Subject: Ride-on spacecraft simulator

Hello,

We run hands-on science shows in exhibition halls and build our own equipment. We need a ride-on spacecraft simulator: an open craft that looks like a small space fighter, with an engine pod on each side. One seated visitor of up to 100 kg turns it left and right, without end. We will build six a year in our metal fabrication shop, which has two fitters and no moulds or press tools.

It should feel like space: when the rider lets go of the control, it keeps turning until the rider works against it. It should reach 60 degrees a second within 3 seconds, yet its drive may push no harder than 100 N at the outer edge. The rider or the attendant must be able to stop it within 2 seconds, and so must a loss of power. It has to stand still while people board.

Two people roll it over 15 mm sills and through goods doors 3 m wide and 3 m high, so keep it under 300 kg. In use it may sweep a circle of 3.2 m, inside our own barriers. Floors can be 1 degree out of level.

Visitors are rough. Allow 1,500 N where they step aboard, 1,000 N hanging on the frame and 500 N leaning on whatever is ahead of the rider. A bent member of the front frame must be replaceable at the show without welding.

Our talk covers electricity and compressed air, so both should do real work, with their lines in view. Halls have 120 V sockets, but no lead may run to the craft during a ride. Plan for 80 two-minute rides a day, driven for a tenth of the time, at 24 V and no more than 3,450 W continuous. We recharge overnight at 20 A.

Between rides the presenter should be able to tilt each pod by hand, at least 8 degrees each way, and it must stay where it is left.

# The design

**What the brief asks of one axis**

The craft turns about a vertical axis and coasts. I estimate the laden inertia at 103 kg m². Reaching 60 deg/s (1.05 rad/s) in 3 s needs 103 × 1.05 / 3 = 36 N m. The 100 N limit at a swept radius of about 1.4 m caps the drive at 140 N m. The drive must lie between the two, and must not drag when it is off.

The other cases are a 1,500 N step near the floor's edge, 1,000 N on the frame and 500 N ahead of the rider.

**Choices that shape the craft**

| Question | Chosen | Alternative, and why it loses |
|---|---|---|
| What turns it | Fans in the pods, which the brief wants anyway | A geared motor of 36 N m under the floor: its gears drag when it is off, so it needs a clutch to coast, and the pods stand idle |
| Yaw bearing | One crossed roller bearing, 25 mm high | Two tapered bearings on a post: 100 mm apart they take 15 kN each, and they need two seats bored in line and a preload set by the fitters |
| Frame | Two hexagonal rings of mitred tube | Round hoops: every ring tube needs rolling, while a hexagon needs only a saw and one length |
| Base | Two cranked beams, U-bolted to a chassis | One welded base: the chassis is 1,139 × 360 and goes on the mill alone; with its legs it is over 1.6 m wide |

**Thrust, and what it turns**

Each pod holds two bought 90 mm ducted fans, one blowing aft and one forward. A diagonal pair gives a pure couple. I allow 20 N per fan behind duct and grilles, against 30 N free. At an arm of 1,255 mm that is 2 × 20 × 1.255 = 50 N m, and 60 deg/s takes 103 × 1.05 / 50 = 2.2 s.

The bearing, 90 × 210 × 25, is rated at 76.8 kN static. A step 570 mm out gives 0.86 kN m, and the laden craft's unbalance of 52 kg m gives 0.51 kN m. I take 1.5 kN m. On the 147.5 mm roller circle that is 2 × 1.5 / 0.1475 = 20 kN, plus the weight.

**Stopping and boarding**

A spring-applied caliper grips a fixed disc with 1,500 N at 130 mm: 2 × 0.35 × 1,500 × 0.13 = 137 N m. From the overspeed trip at 75 deg/s it stops the craft in 103 × 1.31 / 137 = 1.0 s. Air releases it, so lost air or lost power closes it. The stop button beside the right armrest and the attendant's radio transmitter both cut the fans and vent the air.

A visitor who pulls with 200 N at a ring corner, 950 mm out, makes 190 N m and beats the brake. So a sprung 12 mm pin also enters one of 36 notches in the disc's rim, 3 s after the brake closes. Even at a pod's nose, 1,420 mm out, the same pull puts only 1.8 kN on the pin, 11 mm from its guide: about 120 MPa in bending, little for hardened steel. A pin that lands on a tooth holds nothing, and nobody can see it, so a switch in the lock lights a green lamp on the console only while the pin is fully home. Two sensors count the same notches for the trip. Pans shut all this in and pass 25 mm over the base, which spares a finger.

**Standing firm and level**

A visitor may hang on a pod with 1,000 N, 1,380 mm from the axis. On its castors, which can trail 65 mm inward, the craft would tip about a line 437 mm out: 0.94 kN m against 0.97 from its own weight when empty, and 0.99 with a rider. So the legs run on, and four screw feet stand 230 mm beyond the castors. The line is then 658 mm out, and 0.72 kN m meets 1.6 empty or 1.8 with a rider, with the unbalance taken off.

With 3 kN on one foot, the front beam sees about 155 MPa at its U-bolt, against 355. The feet are M20 screws in 25 mm plate and lift the wheels just clear. A floor 1 degree out takes 42 mm across their diagonal of 2.39 m, and 5 more free the wheels; they have 54. Wound up, they clear the floor by 60 mm.

**Cage, floor and nose**

The cage tube is 41.3 × 1.6. A strut spans 1,143 mm between nodes; 1,000 N at its middle gives 286 N m and 150 MPa, with simply supported ends, against 235. The two sill tubes carry the whole cage on its feet, so they are 3 mm wall in S355 and take 2.5 times the moment.

Each strut is spliced by sleeves, with a bolt in the strut and a spring pin in the stub. With both out, the sleeve slides back into its stub and the strut is free.

Under the boarding edge, an outrigger of 25 × 51 × 1.6 carries 1,500 N at its end, 245 mm out from its rail: 368 N m, about 125 MPa. A floor rail, 50.8 square × 1.6, reaches 460 mm past the hub plate; loaded alone at its end it takes 690 N m, about 140 MPa.

The console hangs from the left armrest on a 31.75 × 3 arm in S355. A 500 N lean on its far front corner acts 600 mm from the armrest: 300 N m, at most 168 MPa in the arm.

**Pods that stay where they are left**

Each pod turns on a 25 mm journal in a bronze bush. A lever clamps it, and slots stop it at 10 degrees each way. A spring of 515 N presses two linings at 116 mm: 2 × 0.35 × 515 × 0.116 = 42 N m of drag, against about 22 N m of pod weight.

**Energy, air and lines**

Two 12.8 V, 100 Ah batteries in series hold 2.56 kWh. The day's thrust takes 80 × 12 s × 3.4 kW = 0.91 kWh. A slip ring takes the charging current from a socket on the base. Main cables are 35 mm² for two fans at 66 A each; each fan has its own 10 mm² pair behind a 100 A fuse.

The compressor stands on the roof and is plugged in only between rides. A coiled hose, a regulator and thin lines lead to brake and lock. Cables run along the cage tubes under straps, with slack at the pods.

**Six a year, with saw, laser and welder**

| Pieces | Material | Process | What it asks of the shape |
|---|---|---|---|
| Tubes of cage, floor and foot frames | S235; sills S355 | sawn, welded; the grab hoop bent | straight lengths, mitres, notches |
| Base beams and legs | S355 | sawn, welded | plain mitres at the knees |
| Pedestal plate | S235 | plasma-cut, milled after welding | recess and threads in one set-up |
| Spindle | 6061-T6 | turned | one axis, drilled from the end |
| Brake disc | 304 | laser-cut, bare | flat halves |
| Deck, trays, tub, pans | 5052-H32 | laser-cut, some bent | open folds |
| Ducts | 6061-T6 | sawn tube | stock 114.3 mm diameter |
| Fan cradles, hand box | PA12 | sintered powder | free form, no mould |
| Duct lips | ASA | printed | mouth on the bed |

Seat, castors, screw feet, boarding step, bearing, caliper, lock, fans, batteries and controllers are bought.

**Building and repairing it**

The base comes first, then bearing, disc and spindle, all from above. Floor frame, brake and deck follow, then the painted cage, nose, tub, seat and console. The pods are built on the bench and slid onto their trunnions.

A fan comes out from the front, after its plug, the lip and four screws; on the left pod the fairings come off first. A key reaches the disc's screws through one hole in deck and hub plate as the cage is turned. The disc's halves then leave sideways, one at a time so that the other's screws still hold the bearing, with the pans off, the speed sensors screwed back and air holding brake and lock open.

**Check against the brief**

| Target | Verdict |
|---|---|
| 100 kg rider, turning without end | Met: the seat is rated at 150 kg, and only the slip ring's leads cross the axis |
| Keeps turning when let go | No drive drags; the sealed bearing's friction to be tested |
| No lead during a ride | Met: batteries and stored air |
| 60 deg/s within 3 s | 2.2 s worked; thrust behind the grilles to be tested |
| At most 100 N at the edge | Met: 53 N even at free thrust (75 N m / 1.42 m) |
| Stop within 2 s | 1.0 s of braking; valve delay to be tested |
| Still while boarding | Met once the lock pin is in a notch, which the boarding lamp shows; if the pin lands on a tooth, the lamp stays dark until the craft is turned by up to 10 degrees, and no one steps on or off before it lights |
| 3 × 3 m door | Met: 2,645 wide, 2,644 high |
| 3.2 m circle | Met: 2.84 m, pods fully tilted |
| 300 kg | Not yet shown: 220 kg was planned, and the craft's pieces add up to about 264 without cables and bolted stubs, which may add 36 at most; to be weighed with both |
| 15 mm sills | Not yet shown: on 210 mm wheels, with the screw feet wound up, about 450 N for one front wheel at a time, which carries some 29% of the weight, or 510 at the full 300 kg; to be tried by two people |
| 1 degree floors | Met: the screw feet need 47 mm of travel and have 54 |
| 1,500 N step | Met in the frame: about 125 MPa in the outrigger, 140 in the rail, against 235; the deck's front edge to be load-tested |
| 1,000 N on the frame | Met in the strut, and on the screw feet against tipping; sills to be load-tested |
| 500 N ahead of the rider | Met in the arm; the bought armrest to be tested |
| Front member replaced without welding | Met for the struts; a bent window frame is changed whole, but a bent stub on the main ring needs a welder, which misses the target: before release these six stubs, and the gusset welded to one of them, must be bolted to the ring, at some cost in weight, and the joint worked out for 1,000 N on a strut |
| Air and electricity at work, lines in view | Met |
| 80 rides, 20 A overnight | Charge met, 5 h to refill; one fill of air for about 100 releases, to be tested |
| 24 V, 3,450 W | 24 V met; the power is not yet shown: 2 × 1,700 W plus about 30 W is only 20 W under, and two fans at their peak of 83 A take 4,250 W, so the control board must cap the throttle, and the draw be measured on full batteries |
| Pod tilt of 8 degrees | Met: 10 |
| Six a year, two fitters, no moulds or press tools | No piece we make needs a mould or press tool; the fitters' hours per craft are still to be worked out |

The trade-offs are mine. Seat and rider sit behind the axis, so the craft must be levelled on its feet to 0.25 degrees, with a spirit level on the deck, where the unbalance gives 2 N m; at 1 degree it gives 9 N m and spoils the coasting. Laden, it tips at about 25 degrees on its feet but at about 15 on its castors, so nobody boards before the feet are down. The deck is 607 mm up, too high for one stride, so a loose step stand goes with the craft. Its two non-slip treads are 200 and 400 mm up, and it is rated at 200 kg. The craft is locked with the deck's front edge, where riders step on, towards a side of the base; the step stands there, between the front and rear feet, and is taken away before the ride. It is still to be tested for sliding and tipping under 1,500 N. The bolted stubs are not in the model yet: all six and their gusset are still welded. The slip ring's shaft has 3 degrees of play, which the encoder sees.

design.py (build123d, millimetres) builds the pieces and their assembly, and ends with product, the parts list, where each made piece names the folder of its shop programs. Its other words: bodies: what moves as one, the first standing still; joins: how the copies of a body hold; joints: a tree, each at 0 in the pose drawn; stops: copies that meet at the end of a range; springs: their two ends; cables: drawn only; order: each copy with the way it comes from, and how far; show: about six seconds of the product at work; beside: lies by the product; carries: the load of its use; yearly: how many are made in a year; spec: the ratings, loads, sizes and flows of such a product; drives: what moves each axis; tools: tool points with their payload. Part 1 of 5:

FILE: design.py
import math
from functools import cache

from build123d import *


# Ride-on spacecraft simulator. The rider faces -y, the rider's left is +x, and the cage turns about z.

INCH = 25.4
GA18, GA16, GA14, GA11 = 1.21, 1.52, 1.9, 3.04  # sheet gauges
T5, T6, T8, T10, T13 = 4.76, 6.35, 7.94, 9.53, 12.7  # plate
BEND_R = 4  # inside radius in 11 gauge aluminium
CLEAR = {3: 3.4, 4: 4.5, 5: 5.5, 6: 6.6, 8: 9, 10: 11}  # clearance holes
TAPPING_PILOT, RIVET_NUT_HOLE = 2.6, 7
CLINCH = {4: (5.4, 7.9, 2), 6: (8.7, 11, 4)}  # self-clinching nuts: hole, body, height
GLANDS = {20: (25, 27), 25: (30, 30)}  # cable glands: across flats, height
P_CLIPS = {10: 13, 16: 14.5}  # rubber-lined, band 12 wide: from the bore to the screw
CLIP_WALL, CLIP_LEGS = 2.25, 1.8

# Base: two cranked beams, U-bolted to a chassis
BEAM = (2 * INCH, 3 * INCH, INCH / 8)  # box tube: wide, high, wall; the wall keeps knees and U-bolt seats square
BEARER_TUBE = (*BEAM[:2], 2.1)
SQUARE = (2 * INCH, 2 * INCH, 1.6)
RAIL = (1.5 * INCH, 3 * INCH, 2.1)
SMALL_SQUARE = (INCH, INCH, 1.6)
BASE_TOP = 400
BASE_Z = BASE_TOP - BEAM[1] / 2
FRONT_Y, FRONT_HALF, FRONT_SPLAY = -495, 345, 40
REAR_Y, REAR_HALF, REAR_SPLAY = 695, 185, 55
LEG = 335  # knee to castor post
SCREW_REACH, SCREW_Z, SCREW_D, SCREW_LONG = 230, 100, 20, 180  # screw feet: so far beyond the castors, which swing clear of them; underside of their plates; thread and stud
LEG_CUT = LEG + SCREW_REACH - SQUARE[0] / 2
RAIL_X, U_BOLT_X, U_BOLT_D = 86, 122, 10
U_BOLT_R = 6  # inside its bends, to suit the beam's corners
U_BOLT_Z = (BEAM[1] + U_BOLT_D) / 2
U_BOLT_LEG = BEAM[0] + T6 + 16
END_PLATE = (360, 114)
RAIL_FROM, RAIL_TO = FRONT_Y + BEAM[0] / 2 + T6, REAR_Y - BEAM[0] / 2 - T6
BEARER_Y, BEARER = 100, END_PLATE[0]
BEARER_TOP = BASE_TOP + BEAM[1]
GUARD_X, GUARD_Y, GUARD_POST = 165, RAIL_FROM + SMALL_SQUARE[0] / 2, 100  # the light frame ahead of the bearing
GUARD_TOP = BEARER_TOP - SMALL_SQUARE[0]
GUARD_RAIL = -RAIL_FROM - BEARER_Y - BEAM[0] / 2
GUARD_BAR = 2 * GUARD_X - SMALL_SQUARE[0]
SOCKET, SOCKET_SCREWS, LEAD_CLIP_Y = (38, 48, 16), [(10, 0), (-10, 0)], 280  # charging socket and the clip of its lead
TRANSMITTER, TRANSMITTER_AT = (62, 140, 34), (-300, 1350)  # the attendant's radio stop lies by the ride
BOARDING_STEP, BOARDING_STEP_AT = (500, 240, 200), (1130, 1330)  # wide, run, rise; it stands clear during the ride

# Castors: 8 inch, plate 140 x 110 with holes at 105 x 80
CASTOR_H, WHEEL_D, WHEEL_W, RIM_D, TRAIL = 245, 210, 62, 112, 65
CASTOR_PLATE, CASTOR_HOLES, CASTOR_T = (140, 110), (105, 80), 4
AXLE_DROP, WHEEL_AXLE, FORK_GAP, CROWN_DROP = CASTOR_H - WHEEL_D / 2, 12, 72, 31
CASTOR_TURNS = (200, 138, 25, 100)  # where each wheel trails
POST = BASE_TOP - BEAM[1] - CASTOR_H - T5
SCREW_POST = BASE_TOP - SCREW_Z - INCH

# Cage
TUBE = (1.625 * INCH, 1.6)  # outside, wall
SILL = (TUBE[0], 3)  # the two bottom tubes carry the whole cage
TUBE_R = TUBE[0] / 2
RING, WINDOW = 950, 300  # sides of the hexagons
CAGE_Z, MAIN_Y, RING_GAP, NOSE = 1460, 135, 330, 940
BACK_Y, WINDOW_Y = MAIN_Y + RING_GAP, MAIN_Y - NOSE
RING_HALF = RING * math.sin(math.radians(60))
STRUT_LEAN = math.atan2(RING - WINDOW, NOSE)
STRUT_SPAN = math.hypot(RING - WINDOW, NOSE)
RING_STUB, WINDOW_STUB = 240, 225
STRUT = STRUT_SPAN - RING_STUB - WINDOW_STUB
HORN, RING_HORN, WINDOW_HORN = 4, 10, 13  # a coped end is sawn this far short of the node, so that no feather edge is left
COPE_PAST = TUBE_R * math.tan(math.radians(30))  # the notcher runs on to the mitre's tip
SLEEVE, SLEEVE_D, SLEEVE_BORE = 120, 37.8, 33.3
SPLICE_BOLT = 25  # from the seam
PIN_AT, PIN_D, PIN_L, PIN_WALL = 30, 8, 45, 1.5  # a spring pin holds each sleeve in its stub; without it the sleeve slides back and frees the nose
FOOT_X, CAGE_FOOT, FOOT_BOLT = 150, (50, 490), 220
MID_Y = MAIN_Y + RING_GAP / 2
FOOT_TOP = CAGE_Z - RING_HALF - TUBE_R
ROOF_Z = CAGE_Z + RING_HALF + TUBE_R
BAND_W, BAND_T, LOOM_R = 20, 1.5, 12  # a strap has room for two layers of cable beside its tube

# Deck and floor frame
DECK_D, RIM = 1250, (3, 0.625 * INCH)
DECK_TOP = FOOT_TOP - T10
FLOOR_TOP = DECK_TOP - T5
FLOOR_UNDER, FLOOR_Z = FLOOR_TOP - SQUARE[1], FLOOR_TOP - SQUARE[1] / 2
JOIST = (INCH, 2 * INCH, 1.6)
FLOOR_RAIL, CROSS = 1120, 2 * FOOT_X - SQUARE[0]
OUTRIGGER, OUTRIGGER_FROM, OUTRIGGER_Y, OUTRIGGER_BOLTS = 380, FOOT_X + SQUARE[0] / 2, 230, (330, 480)  # bolts: front pair, rear pair
STEP_OUTRIGGER, STEP_Y = 245, -430  # under the deck's edge where riders step on
CROSS_Y = (OUTRIGGER_Y, -OUTRIGGER_Y, STEP_Y)  # a cross tube in line with each pair of outriggers
DECK_BOLT_Y = -510
CRUSH = {8: (0.5 * INCH, 1.6), 10: (0.625 * INCH, 2.4)}  # sleeves that keep the bolts from crushing the frame
CRUSH_HOLE = {8: 12.9, 10: 16}
DECK_EYE, KEY_HOLE = 140, 11  # over the hub, and for a hexagon key to the bearing's and the caliper's screws
HOSE_HOLE, HOSE_AT, AIR_HOLE, AIR_X = 30, (0, 200), 10, 108  # where the air line and the sensors' leads pass deck and frame

# Yaw bearing: one sealed crossed roller bearing with bolt holes in both rings, preloaded by its maker
SLEW_D, SLEW_OD, SLEW_B, SLEW_PITCH, SLEW_ROLLER = 90, 210, 25, 147.5, 10  # bore, outside, width, rollers' circle, roller
SLEW_N, SLEW_PCI, SLEW_PCO, SLEW_SINK = 12, 112, 187, (14, 8.6)  # M8 holes in each ring, their circles, the outer ring's counterbores
PEDESTAL_D, PEDESTAL_BORE, PEDESTAL_T, PEDESTAL_TAP = 222, 165, INCH, 16
RECESS, RECESS_D = 4, SLEW_OD + 0.1
SLEW_Z = BEARER_TOP + PEDESTAL_T - RECESS
DISC_Z = SLEW_Z + SLEW_B
HUB_Z, HUB_PLATE = FLOOR_TOP - T13, (CROSS, 200)
SPINDLE_D, SPINDLE_BORE, SPIGOT_D, SPIGOT_H = 135, 50.1, SLEW_D - 0.05, 6  # the bore pilots the slip ring's drum
PILOT_D, PILOT_H, PILOT_PLAY = 80, 8, 0.3  # the play takes up the pull of the hub plate's welds
SPINDLE_TOP = HUB_Z + PILOT_H
SLIP_RING_D, SLIP_RING_H, SLIP_FLANGE_D, SLIP_PCD, SLIP_TAP = 50, 90, 76, 64, 11
SLIP_SHAFT, SLIP_FLATS, TORQUE_STAY_Z = 18, 14, BEARER_TOP - 14
TORQUE_SLOT = (SLIP_FLATS + 0.3, SLIP_SHAFT + 4, 4)  # wide, long, corner; the shaft floats in it by the drum's run-out

# Brake, lock and their guard
DISC_D, DISC_GAP, NOTCHES, NOTCH = 320, 0.5, 36, (14, 11)  # the notches take the lock's pin, and the speed sensors count them
NOTCH_PITCH = 360 / NOTCHES
DISC_TOP, LOCK_Z = DISC_Z + T6, DISC_Z + T6 / 2
PAD_R, PAD, PAD_LIFT, PAD_PISTON = 130, (60, 30, 6), 1, 24
CALIPER_BOLT, CALIPER_PLATE_Y = (28, 181), (150, OUTRIGGER_Y - JOIST[0] / 2)
LOCK_Y, LOCK_TAB, LOCK_BAR = DISC_D / 2 + 12, (110, 20), 33
AIR_Z = FLOOR_UNDER + LOCK_BAR / 2
LOCK_THREAD, LOCK_PITCH, LOCK_PIN, LOCK_TRAVEL = 20, 1.5, 12, 15  # drawn back, the pin is 5 clear of the disc's rim
SENSOR_X, SENSOR_D, SENSOR_PITCH, SENSOR_LONG, SENSOR_GAP = 36, 12, 1, 45, 1
PAN_Z, PAN_Y, PAN_EYE = BEARER_TOP + INCH, OUTRIGGER_Y + JOIST[0] / 2, PEDESTAL_D + 8  # all that turns passes an inch over the base, which spares a finger
PAN_WALL, PAN_STEP, PAN_SCREW_Y = (88, 32), OUTRIGGER_Y - 20, (-170, 0, 170)

# Tub. Each side has two upright facets; t runs aft along a facet and n outward.
SIDE_TURN, SIDE_N, CHEEK_TURNS, SEAM_T, SEAM = 30, 640, (30, 60), -220, 2  # each cheek turns so far from its side plate
TUB_LOW, TUB_HIGH = 572, 824
SIDE_OUTLINE = [(SEAM_T + SEAM, TUB_LOW), (128, TUB_LOW), (242, 858), (216, 882), (SEAM_T + SEAM, TUB_HIGH)]
SIDE_BOLTS = [(t, z) for t in (-74, -24) for z in (652, 718)]
SEAM_BOLT, SEAM_BOLT_Z, SEAM_STRIP = 26, (605, 649, 722, 764), (42, 588, 773)
CHEEK_LONG, CHEEK_LIP = 255, 22  # the left one
RIB_BOLTS, RIB = [(-94, 699), (-126, 663)], (150, 20)  # two screws hold a rib behind the left cheek
RIGHT_CHEEK = [(-SEAM, TUB_LOW), (-SEAM, 875), (-215, 840), (-30, TUB_LOW)]
BATTERY, BATTERY_T, BATTERY_N, LEDGE = (327, 183, 275), 99, 540, (12, 10)  # BCI group GC12, with a ledge at each end
TERMINALS, TERMINAL_H, TERMINAL_SEAT = (125, 45), 18, 8
TRAY_N, TRAY_HALF, TRAY_WALL, TRAY_LIP, TRAY_WALL_T = 440, 212, 133, 40, (-95, 240)
CLAMP_BOLT_T, CLAMP_BOLT_N, CLAMP = 190, (478, 530), (80, 1.5 * INCH, 0.75 * INCH)
CLAMP_N, LEDGE_NOTCH, CLAMP_PLAY, CLAMP_STEP, CLAMP_CORNER = sum(CLAMP_BOLT_N) / 2, 16, 0.1, 17, 4
TRAY_TOP = DECK_TOP + GA11

# Foot frame and grab hoop
FOOT_TUBE, HOOP_TUBE = (1.25 * INCH, 1.6), (0.875 * INCH, 2.4)
FOOT_BASE_TOP = DECK_TOP + T6
TOE_BAR, TOE_Y, TOE_Z, TOE_LEG_X, TOE_LEG_Y = (-310, 35), -405, 760, (-235, -105, 5), -340
HEEL_BAR, HEEL_Y, HEEL_Z, HEEL_POST_X = (-310, 300), -270, 780, (-190, 250)
TOE_LEAN = math.degrees(math.atan2(TOE_LEG_Y - TOE_Y, TOE_Z - FOOT_BASE_TOP))
TOE_LEG = math.hypot(TOE_LEG_Y - TOE_Y, TOE_Z - FOOT_BASE_TOP)
HEEL_POST = HEEL_Z - FOOT_BASE_TOP
PEG, PEG_X, GRIP, GRIP_BORE = 85, 5, (40, 60), 30.8
HOOP_X, HOOP_Y, HOOP_SPAN, HOOP_HIGH, HOOP_LEAN, HOOP_R = -268, -210, 170, 505, 24, 45
HOOP_FOOT = 60  # upright, so that its ends stand flat for welding
FOOT_BASE = [(-290, -370), (45, -370), (45, -310), (285, -310), (285, -242), (175, -242), (175, -190), (125, -190), (125, -242), (-125, -242), (-125, -190),
             (-222, -190), (-222, -125), (-128, -102), (-128, -58), (-236, -10), (-300, -10), (-300, -185), (-352, -205), (-352, -255), (-290, -275)]
FOOT_FRAME_BOLTS = [(FOOT_X, -212), (-FOOT_X, -212), (-FOOT_X, -345), (-FOOT_X, -80), (-OUTRIGGER_BOLTS[0], -OUTRIGGER_Y)]
CONDUIT, CONDUIT_HALF, LINK_Y = (0.75 * INCH, 1.6), 255, -299  # the batteries' link crosses the footwell in a steel tube
LINK_Z = FOOT_BASE_TOP + CONDUIT[0] / 2

# Power box, isolator and safety controller, on the deck beside and under the seat
BOX_AT, BOX, BOX_FLANGE, BOX_LIP = (315, MID_Y), (200, 256, 100), 18, 12
BOX_FLOOR, BOX_HOLES = DECK_TOP + GA14, (BOX[0] + 20, 210)
BUS_Z, STUD_Z = BOX_FLOOR + 30, BOX_FLOOR + 66  # the heights of the units' side terminals and of their studs
CONTACTOR_X, CONTACTOR_Y, CONTACTOR_D, CONTACTOR_STUD = 368, (225, 295), 54, 14
FUSE_BLOCK_AT, FUSE_BLOCK, BLOCK_STUDS = (285, 320), (70, 120, 44), {"unswitched": (0, -50), "minus": (-23, -15), "switched": (23, 32)}
RESISTOR_AT, ISOLATOR_AT, CHARGE_FUSE_AT, SAFETY_AT, DECK_CLIP_AT = (285, 208), (330, 20), (250, 20), (0, 280), (185, 28)
RESISTOR, ISOLATOR_W, CHARGE_FUSE, SAFETY = (44, 16, 16), 68, (28, 50, 26), (110, 70, 45)
CONTACTOR_EARS, FUSE_BLOCK_EARS, RESISTOR_EARS, ISOLATOR_EARS, CHARGE_FUSE_EARS, SAFETY_EARS, EAR_T = (35, 0), (0, 68), (29, 0), (42, 0), (0, 32), (63, 0), 6
CONTROL_Y, FEED_Y, FEED_PITCH = 272, (385, 366), 8  # where the control cable, and the left and right fans' feeds, pass the box's walls

# Seat. A section is (station, half width, face, back, hollow of the face).
SEAT_PLATE_Z, SEAT_PLATE, SEAT_LEG_Y, SEAT_BOLT = 800, (356, 260), 100, (85, 95)
SEAT_LEG = SEAT_PLATE_Z - FOOT_TOP
SEAT_BASE_Z, SEAT_Z = SEAT_PLATE_Z + T5, 1015
CUSHION = [(90, 150, 1160, 1080, 0), (105, 205, 1192, 1045, 4), (145, 238, 1212, 1018, 12), (225, 250, 1222, 1002, 28), (330, 255, 1232, 995, 52),
           (450, 255, 1240, 995, 72), (580, 248, 1225, 995, 60), (680, 235, 1190, 1008, 25), (730, 200, 1150, 1045, 0)]
BACKREST = [(1000, 180, 660, 730, 0), (1040, 228, 620, 785, 0), (1130, 248, 595, 820, 10), (1260, 256, 590, 838, 45), (1400, 262, 590, 850, 80),
            (1510, 260, 625, 862, 80), (1620, 238, 695, 875, 45), (1730, 222, 745, 888, 22), (1795, 200, 775, 890, 12), (1822, 150, 805, 875, 4)]
HEADREST = [(1745, 50, 772, 830, 0), (1775, 88, 762, 870, 0), (1830, 98, 765, 892, 3), (1920, 96, 785, 905, 5), (2000, 90, 808, 915, 3), (2040, 76, 828, 912, 0), (2054, 45, 850, 895, 0)]
LUMBAR_SEAMS, LUMBAR_W, STITCH = [(1580, 734), (1655, 756)], 130, 5  # height, and y of the seam's floor
SIDE_SEAM = [(140, 1075), (580, 1185)]
ARM_X, ARM_Z, ARMREST, ARMREST_Y, ARMREST_TAP = 265, 1455, (56, 44), (80, 700), 17
BELT_Y, BELT_Z, SEAT_RAIL_X = 560, SEAT_Z - 40, 225  # lap belt, wound in

# Console
CONSOLE_W, CONSOLE_Z, CONSOLE_H, CONSOLE_FLANGE, CONSOLE_T, CONSOLE_R = 230, 1460, 115, 33, T5, 7  # thick enough to be a handhold
CONSOLE_REAR, CONSOLE_FRONT, CONSOLE_RAKE = -100, -390, 40
LID_Z = CONSOLE_Z + CONSOLE_H
LID_SCREWS = [(sx * 95, y) for sx in (1, -1) for y in (CONSOLE_REAR + 24, CONSOLE_FRONT + CONSOLE_RAKE - 24)]
PANEL_Z, TAB_X = 1518, 86
TAB, TAB_BOLT = (64, 84), 32  # on the armrest
CONSOLE_TAB, CONSOLE_TAB_BOLTS = (130, 88), (106, 66)
CONSOLE_TAB_X = (CONSOLE_W - CONSOLE_TAB[0]) / 2
ARM_TUBE = (1.25 * INCH, 3)
ARM_FROM, ARM_TO = Vector(TAB_X, CONSOLE_REAR + T6, PANEL_Z), Vector(ARM_X, ARMREST_Y[0] - T6, ARM_Z)
ARM = (ARM_TO - ARM_FROM).length
ARM_MITRE = (ARM_TO - ARM_FROM).get_angle(Vector(0, 1, 0))
GYRO, GYRO_AT, GYRO_BOLT, GYRO_EYE = (80, 150, 36), (0, -190), 55, 14
BOARDING_LAMP_AT, BOARDING_LAMP_HOLE = (-60, -315), 22.3  # ahead of the gyro, so that it is seen from both sides
BOARD, BOARD_T, BOARD_Y, BOARD_HOLES, STANDOFF = (150, 100), 1.6, -270, (140, 90), 12
PLUG_H, PLUGS = 10, {  # the board's sockets; no two have the same number of pins
    "belt": (22, 42), "encoder": (46, 42), "safety": (66, 21), "hand": (66, -9), "valve": (66, -30), "radio": (44, -42), "throttle": (10, -42), "gyro": (-12, 42), "lamp": (-40, -42)}
BUNDLE_AT, CLIP_POST = (106, BOARD_Y - 40), 30  # a clip on a post grips the six leads that leave for the cage
CLIP_POST_AT = (BUNDLE_AT[0], BUNDLE_AT[1] - P_CLIPS[16])

# Hand box: stick, reset and stop button beside the right armrest, 320 to 420 ahead of the backrest
HAND_BOX, HAND_WALL, HAND_BOX_SCREWS, HAND_GLAND_Z = (70, 160, 62), 3, (56, 146), 18
HAND_AT = Vector(-ARM_X - ARMREST[0] / 2 - HAND_BOX[0] / 2 - 2, 320, ARM_Z - ARMREST[1] / 2)
HAND_PLATE_W, HAND_BOLTS = 120, [(-ARM_X, HAND_AT.Y + y) for y in (55, -55)]
STOP_Y, RESET_Y, STICK_Y, STOP_HOLE, RESET_HOLE, STICK_HOLE, STICK_BEZEL = -48, 0, 42, 22.3, 12.3, 30, 42

# Roof
SHELF_W, SHELF_Y, SHELF_LIP, SHELF_BOLT = 320, (68, 500), 26, (120, 100)
SHELF_TOP = ROOF_Z + GA14
TANK_D, TANK_HALF, TANK_HEAD, TANK_Y, TANK_Z = 180, 180, 55, 135, 2430
ROLL_BAR_X, ROLL_BAR_D, ROLL_BAR = 162, 20, [(64, 2462), (28, 2502), (255, 2615), (465, 2618), (465, 2330), (190, 2330), (150, 2360)]
SHROUD_HALF, SHROUD = 148, [(180, 2345), (450, 2345), (450, 2598), (262, 2595), (120, 2528), (208, 2500)]
MAST_X, MAST_TUBE, MAST, MAST_CAP_D, BEACON_PCD = -405, (0.625 * INCH, 1.6), 220, 80, 56
BEACON_D, BEACON_H, BEACON_Z = 148, 118, ROOF_Z + MAST + GA11
FLAG_TURN, FLAG_Z = 35, 2348
FLAG = [(-128, 0), (-10, 0), (-10, 172), (-84, 172)]
FLAG_BOLTS, FLAG_LUG = [(-60, 55), (-47, 122)], (66, 100)
GUSSET_REACH, GUSSET_CLIP = (262, 232), 62  # along the ring and along the stub
GUSSET_EDGE, GUSSET_EYE, GUSSET_EYE_D = [(262, 46), (168, 180)], (96, 168), 34
REGULATOR_AT, REGULATOR_D, REGULATOR_BOLT, VALVE_AT, VALVE_BOLT = (112, 88), 72, 18, (178, 92), 16
RADIO, RADIO_AT, RADIO_LUG, RADIO_BOLT = (100, 56, 40), 465, (90, 50), 30

# Thruster pods. y and z count from the trunnion.
TRUNNION_Z, TRIMS, TRIM_RANGE = 1555, (7, -2), 10  # left and right, nose down
POD_X, DUCT_Z, DUCT, DUCT_FROM, DUCT_LONG = 1255, 95, (4.5 * INCH, 2.1), -545, (520, 620)  # upper and lower
DUCT_R = DUCT[0] / 2
DUCT_BORE = DUCT[0] - 2 * DUCT[1]
LIP_D, LIP_BORE, LIP_THROAT, LIP_OUT, LIP_IN, LIP_PLAY, LIP_SCREW = 122, 100, 93, 10, 22, 0.5, 12
SPINE_T = T13
SPINE_X = POD_X - DUCT_R - SPINE_T
SPINE_Y, SPINE_H, UPRIGHT_Y, UPRIGHT = (-525, 135), 62, (-215, -55), (24, 340)
STRAP_W, STRAP_T, STRAP_FOOT, STRAP_BOLT, STRAP_GAP = 20, GA14, 16, 68, 0.5  # the screws draw the feet across the gap, which clamps the duct
AXLE_D, AXLE_FROM, JOURNAL_D, JOURNAL_PLAY, AXLE_TAP = 1.25 * INCH, 925, 25, 0.05, 24
HUB, HUB_Y, HUB_BOLTS, HUB_SINK = (160, 2 * INCH, 1.5 * INCH), 50, [(40, 15), (40, -15), (100, 15), (100, -15)], 5.5
BUSH_D, BUSH_PRESS, BUSH, KEEPER_D = 32, 0.05, 32, 42
POD_FLOAT = 1  # each way along the journal, so that only the linings take the clamp's force
JOURNAL = SPINE_T + HUB[2] + POD_FLOAT
LINING_D, LINING_T = 28, 2  # friction washers on both faces of the quadrant
CLAMP_R, CLAMP_SLOT, CLAMP_OVERRUN = 82, 9, 1.5  # the lever's stud never meets the ends of its slot
LIMIT_R, LIMIT_D, LIMIT_L, LIMIT_SLOT = 116, 12, 50, 13  # a shoulder screw stops the pod
DRAG_D, DRAG_WIRE, DRAG_COILS, DRAG_FREE = 21, 4, 5, 39.5  # its spring presses with 515 N: 42 N m of drag, against 22 of the pod's weight
STAY, STAY_Y, STAY_Z = (0.75 * INCH, 1.6), -RING_GAP / 2, 35
STAY_FROM = RING - (TRUNNION_Z + STAY_Z - CAGE_Z) * math.tan(math.radians(30))
STAY_LONG = SPINE_X - LINING_T - T6 - STAY_FROM
QUADRANT = [(-20, -26), (132, -40), (132, 40), (-140, 55), (-185, 55), (-185, 15)]
WEB = [(-28, 0), (28, 0), (120, 80), (120, 104), (-28, 104)]  # from the spacer's centre
LEAD_Z, MOTOR_PLUG, MOTOR_SOCKET, SOCKET_FLANGE = 50, 18, 22, (26, 22, 2)  # the motor's socket lies in the cradles, so far behind the fan
SOCKET_FROM, SOCKET_FLANGE_R, SOCKET_TO, PLUG_NOSE, PLUG_BODY = 42, 47.3, 53, 12, (24, 12)  # from the fan's axis
FAN_D, FAN_BORE, FAN_LONG, FAN_TIP, FAN_HUB, MOTOR_D, FAN_SHAFT, BLADES, VANES = 94, 91, 70, 90, 41, 39, 5, 12, 5
FAN_LUG = (12, 24, 51)  # wide, long, reach
CRADLE_D, CRADLE_Z, CRADLE_PLAY, GRILLE_Z, GRILLE_D, GRILLE_BORE = 109.6, (-74, 100), 0.3, (-61, 86), 105, 99
CRADLE_SCREW, CRADLE_SEAT, CRADLE_PILOT = (51, 31), 4, 2.2  # four screws close a pair of cradles on the O-rings
KEY_Z, KEY_SLOT, KEY_MOUTH = (92, -66), 4.6, 14  # a notch in each end stops and clocks the cartridge on a peg, in the upper or the lower duct
GRILLE_T, GRILLE_SLOT, GRILLE_BAR, GRILLE_SLOTS, GRILLE_TIES = GA18, 8, 1.25, 11, 26  # 82 per cent open, 30 from the blades
FAN_RING, FAN_RING_Z, FAN_RING_GROOVE = 4, 24, (3, 5)  # O-rings, squeezed by a quarter, keep the fan from rattling
ESC, ESC_Y, ESC_BOLT = (70, 40, 22), (-275, -372), 41  # between the ducts
TOP_RAIL, TOP_RAIL_Y, TOP_RAIL_BOLTS, RAIL_PITCH = (480, 14), -520, (25, 435), 20
STANDOFF_LONG, STANDOFF_Y, CARRIER_SINK = 120, (-508, -150), 18
CARRIER_Y, CARRIER_W = (-522, -86), 50
FAIRINGS = {  # outline, screws
    "upper nose": ([(-560, 134), (-560, 57), (-530, 28), (-366, 6), (-326, 35), (-322, 148), (-506, 159)], [(-462, 99), (-365, 90)]),
    "upper tail": ([(-304, 100), (-316, 35), (-165, -32), (-56, -40), (-53, 77), (-223, 140)], [(-232, 70), (-127, 31)]),
    "lower nose": ([(-640, -168), (-411, -176), (-316, -161), (-312, -51), (-462, -55)], [(-440, -110), (-365, -110)]),
    "lower tail": ([(-308, -51), (-312, -161), (-36, -144), (-11, -56)], [(-241, -102), (-109, -99)])}
LOUVRES, LOUVRE_W = 5, 14
LOUVRE_ROWS = {"upper tail": ((-250, 76), (35, -13), 58, 20), "lower tail": ((-263, -102), (44, 1), 52, 35)}  # first centre, step, length, lean
FAIRING_LIP, FAIRING_LIPS = 13, {"upper nose": [(5, 10, 172), (6, 10, 50)], "upper tail": [(4, 85, 170), (5, 10, 68)]}  # edges that are folded in: corner, from, to
HANDLE = [(-523, 30), (-523, -140), (-392, -266), (-368, -242), (-493, -126), (-493, 30)]
HANDLE_BOLTS = [(-508, 19), (-508, -19)]

UP = (Align.CENTER, Align.CENTER, Align.MIN)
DOWN = (Align.CENTER, Align.CENTER, Align.MAX)
X, Y, Z = Vector(1, 0, 0), Vector(0, 1, 0), Vector(0, 0, 1)


def at(origin, z=Z, x=None):
    """A place: its origin, and where a piece's z and x point."""
    return Location(Plane(origin=Vector(origin), x_dir=x, z_dir=Vector(z)))


def circle_of(n, pcd, start=0):
    return [(pcd / 2 * math.cos(a), pcd / 2 * math.sin(a)) for a in (math.radians(start + 360 * k / n) for k in range(n))]


def corners(w, h):
    return [(sx * w / 2, sy * h / 2) for sx in (1, -1) for sy in (1, -1)]


def ears(centre, half):
    return [(centre[0] + s * half[0], centre[1] + s * half[1]) for s in (1, -1)]


def facet(turn, n, side=1):
    """An upright facet of the tub: x runs aft along it and y upward."""
    a = math.radians(turn)
    aft = Vector(side * math.sin(a), math.cos(a), 0)
    return at((side * n * math.cos(a), -n * math.sin(a), 0), aft.cross(Z), aft)


def on_deck(t, n, side):
    a = math.radians(SIDE_TURN)
    return side * (n * math.cos(a) + t * math.sin(a)), t * math.cos(a) - n * math.sin(a)


# Stock and simple shapes

def section(stock):
    """Round tube (outside, wall) or box tube (wide, high, wall)."""
    with BuildSketch() as sketch:
        if len(stock) == 2:
            Circle(stock[0] / 2)
            Circle(stock[0] / 2 - stock[1], mode=Mode.SUBTRACT)
        else:
            w, h, wall = stock
            RectangleRounded(w, h, 2 * wall)
            RectangleRounded(w - 2 * wall, h - 2 * wall, wall, mode=Mode.SUBTRACT)
    return sketch.sketch


def sawn(stock, start, end, start_mitre=0, end_mitre=0, holes=(), copes=()):
    """A length of tube along z. A mitre raises its end on the +x side.
    A hole is (diameter, mouth, direction, depth); a cope is (diameter, centre, direction of the tube that it fits, run past the centre)."""
    with BuildPart() as tube:
        extrude(Plane.XY.offset(start - 2 * stock[0]) * section(stock), amount=end - start + 4 * stock[0])
        for z, mitre, keep in ((start, start_mitre, Keep.TOP), (end, end_mitre, Keep.BOTTOM)):
            split(bisect_by=Plane((0, 0, z), z_dir=(-math.sin(math.radians(mitre)), 0, math.cos(math.radians(mitre)))), keep=keep)
        for d, mouth, way, depth in holes:
            with Locations(at(mouth, way)):
                Cylinder(d / 2, depth, align=UP, mode=Mode.SUBTRACT)
        for d, centre, way, past in copes:
            with Locations(at(Vector(centre) - Vector(way) * past, way)):
                add(turned([(0, -0.3 * d), (d / 2, 0), (d / 2, past + 1.5 * d), (0, past + 1.5 * d)]), mode=Mode.SUBTRACT)  # the cutter, with its point
    return tube.part


def plate(outline, t, corner, *holes):
    """A flat piece on z = 0 with rounded corners; each set of holes is (diameter, centres)."""
    with BuildPart() as flat:
        with BuildSketch() as sketch:
            Polygon(*outline, align=None)
            fillet(sketch.vertices(), corner)
            for d, centres in holes:
                with Locations(*centres):
                    Circle(d / 2, mode=Mode.SUBTRACT)
        extrude(amount=t, dir=Z)
    return flat.part


def oblong(w, h, x=0, y=0):
    return [(x - w / 2, y - h / 2), (x + w / 2, y - h / 2), (x + w / 2, y + h / 2), (x - w / 2, y + h / 2)]


def folded(points, t, radius):
    """The section of bent sheet: one face follows the points, and the metal lies to its left."""
    near = [Vector(p) for p in points]
    ways = [(b - a).normalized() for a, b in zip(near, near[1:])]
    lefts = [Z.cross(w) for w in ways]
    far = [p + (a + b) * (t / (1 + a.dot(b))) for p, a, b in zip(near, lefts[:1] + lefts, lefts + lefts[-1:])]
    with BuildSketch() as sketch:
        Polygon(*[(p.X, p.Y) for p in near + far[::-1]], align=None)
        for k in range(1, len(near) - 1):
            inside, outside = (far[k], near[k]) if ways[k - 1].cross(ways[k]).Z > 0 else (near[k], far[k])
            fillet(sketch.vertices().sort_by_distance(inside)[0], radius)
            fillet(sketch.vertices().sort_by_distance(outside)[0], radius + t)
    return sketch.sketch


def turned(profile):
    """A round piece about z from its half section, given as (radius, z)."""
    with BuildPart() as piece:
        with BuildSketch(Plane.XZ):
            Polygon(*profile, align=None)
        revolve(axis=Axis.Z)
    return piece.part


def rod(points, d, radius, bore=0):
    """Round bar or tube, bent through the points."""
    with BuildPart() as bar:
        with BuildLine() as path:
            FilletPolyline(*points, radius=radius)
        with BuildSketch(Plane(Vector(points[0]), z_dir=Vector(points[1]) - Vector(points[0]))):
            Circle(d / 2)
            if bore:
                Circle(bore / 2, mode=Mode.SUBTRACT)
        sweep(path=path.line)
    return bar.part


# Base

def make_front_beam():
    return sawn(BEAM, 0, 2 * FRONT_HALF, -FRONT_SPLAY / 2, FRONT_SPLAY / 2)


def make_front_leg():
    return sawn(BEAM, 0, LEG_CUT, -FRONT_SPLAY / 2)


def make_rear_beam():
    return sawn(BEAM, 0, 2 * REAR_HALF, -REAR_SPLAY / 2, REAR_SPLAY / 2)


def make_rear_leg():
    return sawn(BEAM, 0, LEG_CUT, -REAR_SPLAY / 2)


def make_castor_post():  # stands under the leg, on the flat between its corners
    return sawn(RAIL, 0, POST)


def make_screw_post():
    return sawn(SQUARE, 0, SCREW_POST)


def make_screw_plate():  # tapped for a screw foot; the small hole drains the open post
    return plate(oblong(*SQUARE[:2]), INCH, 3, (SCREW_D, [(0, 0)]), (CLEAR[4], [(15, 15)]))


def make_castor_pad():  # the middle hole vents the post
    return plate(oblong(*CASTOR_PLATE), T5, 6, (CLEAR[10], corners(*CASTOR_HOLES)), (CLEAR[8], [(0, 0)]))


RAIL_HOLES = [(RIVET_NUT_HOLE, (0, -RAIL[1] / 2, LEAD_CLIP_Y - RAIL_FROM), Y, 2 * RAIL[2])]  # for a cable clip's rivet nut


def make_chassis_rail():
    return sawn(RAIL, 0, RAIL_TO - RAIL_FROM, holes=RAIL_HOLES)


def make_end_plate():  # with vents for the rails and threads for the charging socket
    return plate(oblong(*END_PLATE), T6, 8, (CLEAR[10], corners(2 * U_BOLT_X, 2 * U_BOLT_Z)), (CLEAR[8], ears((0, 0), (RAIL_X, 0))), (4, SOCKET_SCREWS))


def make_bearer():
    return sawn(BEARER_TUBE, 0, BEARER)


def make_guard_post():
    return sawn(SMALL_SQUARE, 0, GUARD_POST)


def make_guard_rail():
    return sawn(SMALL_SQUARE, 0, GUARD_RAIL)


def make_guard_bar():
    return sawn(SMALL_SQUARE, 0, GUARD_BAR)


OUTER_BOLTS, INNER_BOLTS, SLIP_SCREWS = circle_of(SLEW_N, SLEW_PCO), circle_of(SLEW_N, SLEW_PCI), circle_of(3, SLIP_PCD, 30)


def make_pedestal_plate():  # its recess seats the bearing, and is milled after welding
    with BuildPart() as ring:
        with BuildSketch():
            Circle(PEDESTAL_D / 2)
            Circle(PEDESTAL_BORE / 2, mode=Mode.SUBTRACT)
        extrude(amount=PEDESTAL_T)
        with Locations((0, 0, PEDESTAL_T)):
            Cylinder(RECESS_D / 2, RECESS, align=DOWN, mode=Mode.SUBTRACT)
            Cone(RECESS_D / 2, RECESS_D / 2 + 0.5, 0.5, align=DOWN, mode=Mode.SUBTRACT)
        with Locations(*[(x, y, PEDESTAL_T - RECESS) for x, y in OUTER_BOLTS]):
            Cylinder(8 / 2, PEDESTAL_TAP, align=DOWN, mode=Mode.SUBTRACT)
            Cylinder(6.8 / 2, PEDESTAL_TAP + 2.5, align=DOWN, mode=Mode.SUBTRACT)
    return ring.part


def make_torque_stay():  # between the bearers; its slot, milled in line with the pedestal's recess, holds the slip ring's shaft by the flats
    with BuildPart() as stay:
        add(plate(oblong(40, 2 * BEARER_Y - BEAM[0]), T5, 2))
        with BuildSketch():
            RectangleRounded(*TORQUE_SLOT)
        extrude(amount=T5, mode=Mode.SUBTRACT)
    return stay.part


# Yaw bearing and brake. The spindle is drawn at its height above the floor.

SPINDLE_FOOT = [(SPIGOT_D / 2 - 1, DISC_Z - SPIGOT_H), (SPIGOT_D / 2, DISC_Z - SPIGOT_H + 1), (SPIGOT_D / 2, DISC_Z), (SPINDLE_D / 2 - 1, DISC_Z), (SPINDLE_D / 2, DISC_Z + 1)]
SPINDLE_HEAD = [(SPINDLE_D / 2, HUB_Z - 1), (SPINDLE_D / 2 - 1, HUB_Z), ((PILOT_D - PILOT_PLAY) / 2, HUB_Z), ((PILOT_D - PILOT_PLAY) / 2, SPINDLE_TOP - 1),
                ((PILOT_D - PILOT_PLAY) / 2 - 1, SPINDLE_TOP)]
SPINDLE_INSIDE = [(SPINDLE_BORE / 2 + 1, SPINDLE_TOP), (SPINDLE_BORE / 2, SPINDLE_TOP - 1), (SPINDLE_BORE / 2, DISC_Z - SPIGOT_H)]


def make_spindle():  # stands between the bearing's inner ring and the hub plate, and houses the slip ring
    with BuildPart() as spindle:
        add(turned(SPINDLE_FOOT + SPINDLE_HEAD + SPINDLE_INSIDE))
        with Locations(*[(x, y, HUB_Z) for x, y in INNER_BOLTS]):
            Hole(CLEAR[8] / 2)
        with Locations(*[(x, y, SPINDLE_TOP) for x, y in SLIP_SCREWS]):
            Cylinder(4 / 2, SLIP_TAP, align=DOWN, mode=Mode.SUBTRACT)
            Cylinder(3.3 / 2, SLIP_TAP + 3, align=DOWN, mode=Mode.SUBTRACT)
    return spindle.part


def make_brake_disc():  # one of two halves, which come out sideways with the cage in place; they meet in a notch
    with BuildPart() as disc:
        with BuildSketch():
            Circle(DISC_D / 2)
            Circle(PEDESTAL_BORE / 2, mode=Mode.SUBTRACT)
            with Locations(*circle_of(SLEW_N, SLEW_PCO, -NOTCH_PITCH)):
                Circle(CLEAR[8] / 2, mode=Mode.SUBTRACT)
            with PolarLocations(DISC_D / 2, NOTCHES):
                RectangleRounded(2 * NOTCH[1], NOTCH[0], 1, mode=Mode.SUBTRACT)
            with Locations((0, DISC_GAP / 2)):
                Rectangle(2 * DISC_D, DISC_D, align=(Align.CENTER, Align.MAX), mode=Mode.SUBTRACT)
        extrude(amount=T6)
    return disc.part


# Floor frame and deck

def down_through(d, stock, *places):
    return [(CRUSH_HOLE[d], (0, stock[1] / 2, z), -Y, stock[1]) for z in places]


CAGE_BOLTS = [(s * FOOT_X, MID_Y + e * FOOT_BOLT) for s in (1, -1) for e in (1, -1)]
RIM_BOLTS = [(s * FOOT_X, DECK_BOLT_Y) for s in (1, -1)] + [(s * x, e * OUTRIGGER_Y) for s in (1, -1) for x, e in zip(OUTRIGGER_BOLTS, (-1, 1))]
DECK_BOLTS = [bolt for bolt in RIM_BOLTS if bolt not in FOOT_FRAME_BOLTS]
SLEEVED = list(dict.fromkeys(RIM_BOLTS + [(s * FOOT_X, y) for s in (1, -1) for x, y in FOOT_FRAME_BOLTS if abs(x) == FOOT_X]))
CALIPER_BOLTS, BEARING_KEY = ears((0, -CALIPER_BOLT[1]), (CALIPER_BOLT[0], 0)), OUTER_BOLTS[0]
FLOOR_RAIL_HOLES = (down_through(10, SQUARE, MID_Y + FOOT_BOLT, MID_Y - FOOT_BOLT) + down_through(8, SQUARE, *[y for x, y in SLEEVED if x == FOOT_X])
                    + [(RIVET_NUT_HOLE, (SQUARE[0] / 2, 0, y), -X, 2 * SQUARE[2]) for y in PAN_SCREW_Y])
OUTRIGGER_HOLES = down_through(8, JOIST, *[x - OUTRIGGER_FROM for x in OUTRIGGER_BOLTS])  # the spare hole drains it


def make_floor_rail():
    return sawn(SQUARE, -FLOOR_RAIL / 2, FLOOR_RAIL / 2, holes=FLOOR_RAIL_HOLES)


def make_floor_cross_tube():
    return sawn(JOIST, 0, CROSS)


def make_outrigger():
    return sawn(JOIST, 0, OUTRIGGER, holes=OUTRIGGER_HOLES)


def make_step_outrigger():
    return sawn(JOIST, 0, STEP_OUTRIGGER)


def make_small_crush_sleeve():
    return sawn(CRUSH[8], 0, SQUARE[1])


def make_large_crush_sleeve():
    return sawn(CRUSH[10], 0, SQUARE[1])


def make_hub_plate():  # its bore takes the spindle's pilot; turning the cage brings the key hole over each of the outer ring's screws
    return plate(oblong(*HUB_PLATE), T13, 4, (PILOT_D, [(0, 0)]), (CLEAR[8], INNER_BOLTS), (KEY_HOLE, [BEARING_KEY]))


def make_lock_block():  # stands on edge between the rails, tapped for the lock and the two speed sensors
    under, tab, low = FLOOR_UNDER - LOCK_Z, LOCK_TAB[0] / 2, -LOCK_TAB[1]
    half = [(tab, low), (tab + 12, under), (CROSS / 2, under), (CROSS / 2, under + LOCK_BAR)]
    return plate(half + [(-x, y) for x, y in half[::-1]], T10, 2,
                 (LOCK_THREAD, [(0, 0)]), (SENSOR_D, ears((0, 0), (SENSOR_X, 0))), (AIR_HOLE, ears((0, AIR_Z - LOCK_Z), (AIR_X, 0))))


def make_caliper_plate():
    near, far = CALIPER_PLATE_Y
    return plate(oblong(CROSS, far - near, 0, -(near + far) / 2), T6, 3, (CLEAR[10], CALIPER_BOLTS), (AIR_HOLE, ears((0, -CALIPER_BOLT[1]), (AIR_X, 0))))


def make_guard_pan():  # two of them turn with the floor frame and shut in disc, caliper and lock
    side, relief, (high, low) = OUTRIGGER_FROM + RIVET_NUT_HT + GA16, 2 * GA16 + 1, PAN_WALL
    end = FLOOR_UNDER - PAN_Z - 1
    with BuildPart() as pan:
        extrude(Plane.XZ * folded([(0.5, 0), (side, 0), (side, high)], GA16, GA16), amount=PAN_Y - relief, both=True)
        extrude(Plane.YZ.offset(0.5) * folded([(-PAN_Y, end), (-PAN_Y, 0), (PAN_Y, 0), (PAN_Y, end)], GA16, GA16), amount=side - relief - 0.5, dir=X)
        with Locations(*[(side, s * (PAN_STEP + PAN_Y) / 2, low) for s in (1, -1)]):  # clear of the outriggers and their nuts
            Box(relief, PAN_Y - PAN_STEP, high, align=UP, mode=Mode.SUBTRACT)
        Cylinder(PAN_EYE / 2, GA16, align=UP, mode=Mode.SUBTRACT)
        with Locations(*[at((side, y, FLOOR_Z - PAN_Z), X) for y in PAN_SCREW_Y]):
            Cylinder(CLEAR[5] / 2, GA16, align=DOWN, mode=Mode.SUBTRACT)
    return pan.part


TRAY_BOLTS = [on_deck(BATTERY_T + e * CLAMP_BOLT_T, n, s) for s in (1, -1) for e in (1, -1) for n in CLAMP_BOLT_N]
CONTACTORS = [(CONTACTOR_X, y) for y in CONTACTOR_Y]
UNIT_SCREWS = [p for centre in CONTACTORS for p in ears(centre, CONTACTOR_EARS)] + ears(FUSE_BLOCK_AT, FUSE_BLOCK_EARS) + ears(RESISTOR_AT, RESISTOR_EARS)  # through the box's floor
POWER_SCREWS = ears(ISOLATOR_AT, ISOLATOR_EARS) + ears(CHARGE_FUSE_AT, CHARGE_FUSE_EARS) + ears(SAFETY_AT, SAFETY_EARS)
DECK_CLIP_SCREW = (DECK_CLIP_AT[0], DECK_CLIP_AT[1] - P_CLIPS[16])


def make_deck():
    with BuildPart() as deck:
        with BuildSketch():
            Circle(DECK_D / 2)
            for d, centres in ((DECK_EYE, [(0, 0)]), (KEY_HOLE, CALIPER_BOLTS + [BEARING_KEY]), (HOSE_HOLE, [HOSE_AT]), (CLEAR[10], CAGE_BOLTS), (CLEAR[8], DECK_BOLTS + FOOT_FRAME_BOLTS),
                               (CLEAR[6], TRAY_BOLTS), (5, [DECK_CLIP_SCREW]), (4, POWER_SCREWS + UNIT_SCREWS)):
                with Locations(*centres):
                    Circle(d / 2, mode=Mode.SUBTRACT)
        extrude(amount=T5)
    return deck.part


def make_deck_rim():
    with BuildPart() as rim:
        with BuildSketch():
            Circle(DECK_D / 2)
            Circle(DECK_D / 2 - RIM[0], mode=Mode.SUBTRACT)
        extrude(amount=RIM[1])
    return rim.part


# Cage. x points away from the hexagons' centre.

def corner_copes(z, lean):
    """The two notches that fit a tube on a hexagon's corner; lean is the tube's angle from the hexagon's axis."""
    return [(TUBE[0], (0, 0, z), Vector(-math.cos(lean) / 2, s * math.sin(math.radians(60)), math.sin(lean) / 2), COPE_PAST) for s in (1, -1)]


def across(d, z):
    return d, (TUBE_R, 0, z), -X, TUBE[0]


SPACER_COPES = corner_copes(0, 0) + corner_copes(RING_GAP, 0)
RING_STUB_COPES, WINDOW_STUB_COPES = corner_copes(0, STRUT_LEAN), corner_copes(0, -STRUT_LEAN)
RING_STUB_HOLES, WINDOW_STUB_HOLES = [across(PIN_D, RING_STUB - PIN_AT)], [across(PIN_D, WINDOW_STUB - PIN_AT)]
STRUT_HOLES = [across(CLEAR[8], SPLICE_BOLT), across(CLEAR[8], STRUT - SPLICE_BOLT)]
SLEEVE_HOLES = [across(CLEAR[8], SPLICE_BOLT), across(PIN_D, -PIN_AT)]


def make_ring_tube():
    return sawn(TUBE, 0, RING, -30, 30)


def make_sill_tube():
    return sawn(SILL, 0, RING, -30, 30)


def make_window_tube():
    return sawn(TUBE, 0, WINDOW, -30, 30)


def make_ring_spacer():
    return sawn(TUBE, RING_HORN, RING_GAP - RING_HORN, copes=SPACER_COPES)


def make_ring_stub():
    return sawn(TUBE, RING_HORN, RING_STUB, holes=RING_STUB_HOLES, copes=RING_STUB_COPES)


def make_window_stub():
    return sawn(TUBE, WINDOW_HORN, WINDOW_STUB, holes=WINDOW_STUB_HOLES, copes=WINDOW_STUB_COPES)


def make_strut():
    return sawn(TUBE, 0, STRUT, holes=STRUT_HOLES)


def make_splice_sleeve():  # z = 0 is the seam
    with BuildPart() as sleeve:
        Cylinder(SLEEVE_D / 2, SLEEVE)
        chamfer(sleeve.edges().filter_by(GeomType.CIRCLE), 1)
        Cylinder(SLEEVE_BORE / 2, SLEEVE, mode=Mode.SUBTRACT)
        for d, mouth, way, depth in SLEEVE_HOLES:
            with Locations(at(mouth, way)):
                Cylinder(d / 2, depth, align=UP, mode=Mode.SUBTRACT)
    return sleeve.part


def make_cage_foot():
    return plate(oblong(*CAGE_FOOT), T10, 8, (CLEAR[10], ears((0, 0), (0, FOOT_BOLT))))


def make_seat_leg():
    return sawn(TUBE, 0, SEAT_LEG)


def make_seat_plate():  # the holes over the legs vent them
    return plate(oblong(*SEAT_PLATE), T5, 20, (CLEAR[10], corners(2 * SEAT_BOLT[0], 2 * SEAT_BOLT[1])), (CLEAR[8], corners(2 * FOOT_X, 2 * SEAT_LEG_Y)), (120, [(0, 0)]))


SHELF_BOLTS = [(x, MID_Y + y) for x, y in corners(2 * SHELF_BOLT[0], 2 * SHELF_BOLT[1])]


def make_roof_shelf():
    front, back = SHELF_Y
    with BuildPart() as shelf:
        extrude(Plane.YZ * folded([(front, SHELF_LIP), (front, 0), (back, 0), (back, SHELF_LIP)], GA14, GA14), amount=SHELF_W / 2, both=True)
        with Locations(*SHELF_BOLTS):
            Hole(CLEAR[6] / 2)
    return shelf.part


def make_mast():
    return sawn(MAST_TUBE, 0, MAST)


BEACON_BOLTS = circle_of(3, BEACON_PCD, 30)


def make_mast_cap():
    with BuildPart() as cap:
        with BuildSketch():
            Circle(MAST_CAP_D / 2)
            Circle(CLEAR[6] / 2, mode=Mode.SUBTRACT)  # vent
            with Locations(*BEACON_BOLTS):
                Circle(CLEAR[5] / 2, mode=Mode.SUBTRACT)
        extrude(amount=GA11)
    return cap.part


def make_flag_lug():
    return plate(oblong(*FLAG_LUG, -(FLAG_LUG[0] + MAST_TUBE[0]) / 2, (FLAG_BOLTS[0][1] + FLAG_BOLTS[1][1]) / 2), T5, 3, (5, FLAG_BOLTS))


def make_flag_plate():
    return plate(FLAG, GA11, 16, (CLEAR[5], FLAG_BOLTS))


GUSSET_ANGLE = math.acos(math.sin(STRUT_LEAN) / 2)  # between ring tube and stub


def make_gusset():
    stub = Vector(math.cos(GUSSET_ANGLE), math.sin(GUSSET_ANGLE))
    along_stub = [stub * s + stub.cross(Z) * TUBE_R for s in (GUSSET_REACH[1], GUSSET_CLIP)]
    outline = [(GUSSET_CLIP, TUBE_R), (GUSSET_REACH[0], TUBE_R), *GUSSET_EDGE, *[(p.X, p.Y) for p in along_stub]]
    return plate(outline, T5, 8, (GUSSET_EYE_D, [GUSSET_EYE]), (CLEAR[5], ears(REGULATOR_AT, (REGULATOR_BOLT, 0))), (4, ears(VALVE_AT, (0, VALVE_BOLT))))


RADIO_Y = TUBE_R + RADIO[1] / 2 + 4


def make_radio_lug():
    return plate(oblong(*RADIO_LUG, 0, TUBE_R + RADIO_LUG[1] / 2), T5, 3, (CLEAR[5], ears((0, RADIO_Y), (RADIO_BOLT, 0))))


# Tub

def make_side_plate():
    seam = [(SEAM_T + SEAM_BOLT, z) for z in SEAM_BOLT_Z]
    return plate(SIDE_OUTLINE, GA11, 10, (CLEAR[6], SIDE_BOLTS), (CLEAR[5], seam))


def seam_strip_face(turn):
    """The plane of the seam strip's outer face, for its leg that turns so far from the side plate."""
    a = math.radians(turn)
    return Plane((0, 0, 0), x_dir=(math.cos(a), 0, math.sin(a)), z_dir=(-math.sin(a), 0, math.cos(a)))


def seam_strip(side):
    """Joins side plate and cheek from behind; the seam is its y axis."""
    leg, low, high = SEAM_STRIP
    bend = CHEEK_TURNS[side < 0]
    a = math.radians(bend)
    with BuildPart() as strip:
        extrude(Plane.XZ.offset(-high) * folded([(leg, 0), (0, 0), (-leg * math.cos(a), -leg * math.sin(a))], GA11, BEND_R), amount=high - low)
        for turn, x in ((0, SEAM_BOLT), (bend, -SEAM_BOLT)):
            with Locations(*[seam_strip_face(turn).location * Pos(x, z) for z in SEAM_BOLT_Z]):
                Cylinder(CLEAR[5] / 2, 3 * GA11, mode=Mode.SUBTRACT)
        if side < 0:
            mirror(about=Plane.XY, mode=Mode.REPLACE)
    return strip.part


def make_left_seam_strip():
    return seam_strip(1)


def make_right_seam_strip():
    return seam_strip(-1)


CHEEK_BOLTS = [(-SEAM_BOLT, z) for z in SEAM_BOLT_Z]

def make_left_cheek():  # a triangle ahead of the seam, with a lip folded in along its sloping edge
    top, tip = Vector(-SEAM, TUB_HIGH), Vector(-CHEEK_LONG, TUB_LOW)
    down, long = (tip - top).normalized(), (tip - top).length
    inward = Z.cross(down)
    start, end, land = top + down * 12, tip - down * 12, GA11 + BEND_R + 1
    high, low = start + inward * land, end + inward * land
    with BuildPart() as cheek:
        with BuildSketch():
            Polygon((-SEAM, low.Y), (-SEAM, high.Y), (high.X, high.Y), (low.X, low.Y), align=None)
            with Locations(*CHEEK_BOLTS, *RIB_BOLTS):
                Circle(CLEAR[5] / 2, mode=Mode.SUBTRACT)
        extrude(amount=GA11, dir=Z)
        lip = folded([(land, GA11), (0, GA11), (0, -CHEEK_LIP)], GA11, BEND_R)
        extrude(Plane(start, x_dir=inward, z_dir=inward.cross(Z)) * lip, amount=long - 24, dir=down)
    return cheek.part


def make_cheek_rib():
    first, last = (Vector(p) for p in RIB_BOLTS)
    with BuildPart() as rib:
        with BuildSketch():
            with Locations((first + last) / 2):
                SlotOverall(*RIB, rotation=(first - last).get_angle(X))
            with Locations(*RIB_BOLTS):
                Circle(CLEAR[5] / 2, mode=Mode.SUBTRACT)
        extrude(amount=GA11)
    return rib.part


def make_right_cheek():
    return plate(RIGHT_CHEEK, GA11, 6, (CLEAR[5], CHEEK_BOLTS))


def battery_tray(side):
    """x is n and y is t."""
    front, back = BATTERY_T - TRAY_HALF, BATTERY_T + TRAY_HALF
    with BuildPart() as tray:
        extrude(Plane.XZ.offset(-back) * folded([(TRAY_N, TRAY_LIP), (TRAY_N, 0), (SIDE_N, 0), (SIDE_N, TRAY_WALL)], GA11, BEND_R), amount=back - front)
        with BuildSketch():
            Polygon((TRAY_N, front), (560, front), (SIDE_N - 20, TRAY_WALL_T[0]), (SIDE_N, TRAY_WALL_T[0]),
                    (SIDE_N, TRAY_WALL_T[1]), (SIDE_N - 20, TRAY_WALL_T[1]), (560, back), (TRAY_N, back), align=None)
        extrude(amount=TRAY_WALL, mode=Mode.INTERSECT)
        with Locations(*[(n, BATTERY_T + e * CLAMP_BOLT_T) for e in (1, -1) for n in CLAMP_BOLT_N]):
            Hole(CLEAR[6] / 2)
        with Locations(*[at((SIDE_N, t, z - DECK_TOP), X) for t, z in SIDE_BOLTS]):  # for clinch nuts, which stay clear of the battery
            Cylinder(CLINCH[6][0] / 2, 3 * GA11, mode=Mode.SUBTRACT)
        if side < 0:
            mirror(about=Plane.YZ, mode=Mode.REPLACE)
    return tray.part


def make_left_tray():
    return battery_tray(1)


def make_right_tray():
    return battery_tray(-1)


CLAMP_NOSE = BATTERY[0] / 2 + CLAMP_PLAY - CLAMP_BOLT_T  # from the screws to the face by the battery
CLAMP_TOOTH = LEDGE_NOTCH - 2 * CLAMP_PLAY
CLAMP_HOLES = ears((0, 0), ((CLAMP_BOLT_N[1] - CLAMP_BOLT_N[0]) / 2, 0))


def make_battery_clamp():  # its steps grip the battery's ledge, and the tooth between them enters a notch
    with BuildPart() as block:
        with Locations((0, CLAMP_NOSE, 0)):
            Box(*CLAMP, align=(Align.CENTER, Align.MIN, Align.MIN))
        with BuildSketch():
            with Locations(*ears((0, CLAMP_NOSE), ((CLAMP_TOOTH + CLAMP[0]) / 2, 0))):
                RectangleRounded(CLAMP[0], 2 * CLAMP_STEP, CLAMP_CORNER)
        extrude(amount=LEDGE[1], mode=Mode.SUBTRACT)
        with Locations(*CLAMP_HOLES):
            Hole(CLEAR[6] / 2)
    return block.part


def in_wall(x, y, z):
    """A gland's place in the power box's front wall (y is None) or in a side wall (x is the side)."""
    return at((x, BOX_AT[1] - BOX[1] / 2, z), -Y, X) if y is None else at((BOX_AT[0] + x * BOX[0] / 2, y, z), X * x, Y)


STUDS = {name: Vector(FUSE_BLOCK_AT[0] + x, FUSE_BLOCK_AT[1] + y, STUD_Z) for name, (x, y) in BLOCK_STUDS.items()}
BOX_GLANDS = [in_wall(CONTACTOR_X, None, STUD_Z), in_wall(STUDS["minus"].X, None, STUD_Z), in_wall(-1, STUDS["minus"].Y, STUD_Z), in_wall(-1, CONTROL_Y, BUS_Z)]
FEED_GLANDS = [in_wall(1, FEED_Y[0], STUD_Z), in_wall(-1, FEED_Y[1], BUS_Z)]


def make_power_box():  # its corners close to half a millimetre, and every cable passes a gland
    (w, long, h), relief, origin = BOX, 2 * GA14 + 1, Pos(-BOX_AT[0], -BOX_AT[1], -DECK_TOP)
    with BuildPart() as box:
        half = [(w / 2, 0), (w / 2, h - GA14), (w / 2 + BOX_FLANGE, h - GA14)]
        extrude(Plane.XZ * folded([(-x, z) for x, z in half[::-1]] + half, GA14, GA14), amount=long / 2, both=True)
        with Locations((0, long / 2), (0, -long / 2)):
            Box(2 * w, 2 * relief, 2 * relief, mode=Mode.SUBTRACT)
        extrude(Plane.YZ * folded([(-long / 2, h), (-long / 2, 0), (long / 2, 0), (long / 2, h)], GA14, GA14), amount=w / 2 - relief, both=True)
        with Locations(*[(0, s * (long - GA14) / 2, relief) for s in (1, -1)]):
            Box(w - 2 * GA14 - 1, GA14, h - relief, align=UP)
        for d, places in ((20, BOX_GLANDS), (25, FEED_GLANDS)):
            with Locations(*[origin * p for p in places]):
                Cylinder(d / 2 + 0.2, GA14, align=DOWN, mode=Mode.SUBTRACT)
        with Locations(*[origin * Pos(x, y, DECK_TOP) for x, y in UNIT_SCREWS]):
            Cylinder(CLEAR[4] / 2, GA14, align=UP, mode=Mode.SUBTRACT)
        with Locations(*[(x, y, h) for x, y in corners(*BOX_HOLES)]):
            Cylinder(CLINCH[4][0] / 2, GA14, align=DOWN, mode=Mode.SUBTRACT)
    return box.part


def make_power_box_lid():  # its lips shed rain over the end walls
    half = BOX[1] / 2 + GA14 + 0.5
    with BuildPart() as lid:
        extrude(Plane.YZ * folded([(-half, -BOX_LIP), (-half, 0), (half, 0), (half, -BOX_LIP)], GA14, GA14), amount=BOX[0] / 2 + BOX_FLANGE, both=True)
        with Locations(*corners(*BOX_HOLES)):
            Hole(CLEAR[4] / 2)
    return lid.part


# Foot frame

def tee_cope(z):
    return [(FOOT_TUBE[0], (0, 0, z), Y, FOOT_TUBE[0])]


def make_foot_base():
    return plate(FOOT_BASE, T6, 10, (CLEAR[8], FOOT_FRAME_BOLTS))


def make_link_conduit():
    return sawn(CONDUIT, -CONDUIT_HALF, CONDUIT_HALF)


def make_toe_bar():
    return sawn(FOOT_TUBE, *TOE_BAR)


def make_toe_leg():
    return sawn(FOOT_TUBE, 0, TOE_LEG - HORN, TOE_LEAN, copes=tee_cope(TOE_LEG))


def make_heel_bar():
    return sawn(FOOT_TUBE, *HEEL_BAR)


def make_heel_post():
    return sawn(FOOT_TUBE, 0, HEEL_POST - HORN, copes=tee_cope(HEEL_POST))


def make_foot_peg():
    return sawn(FOOT_TUBE, HORN, PEG, copes=tee_cope(0))
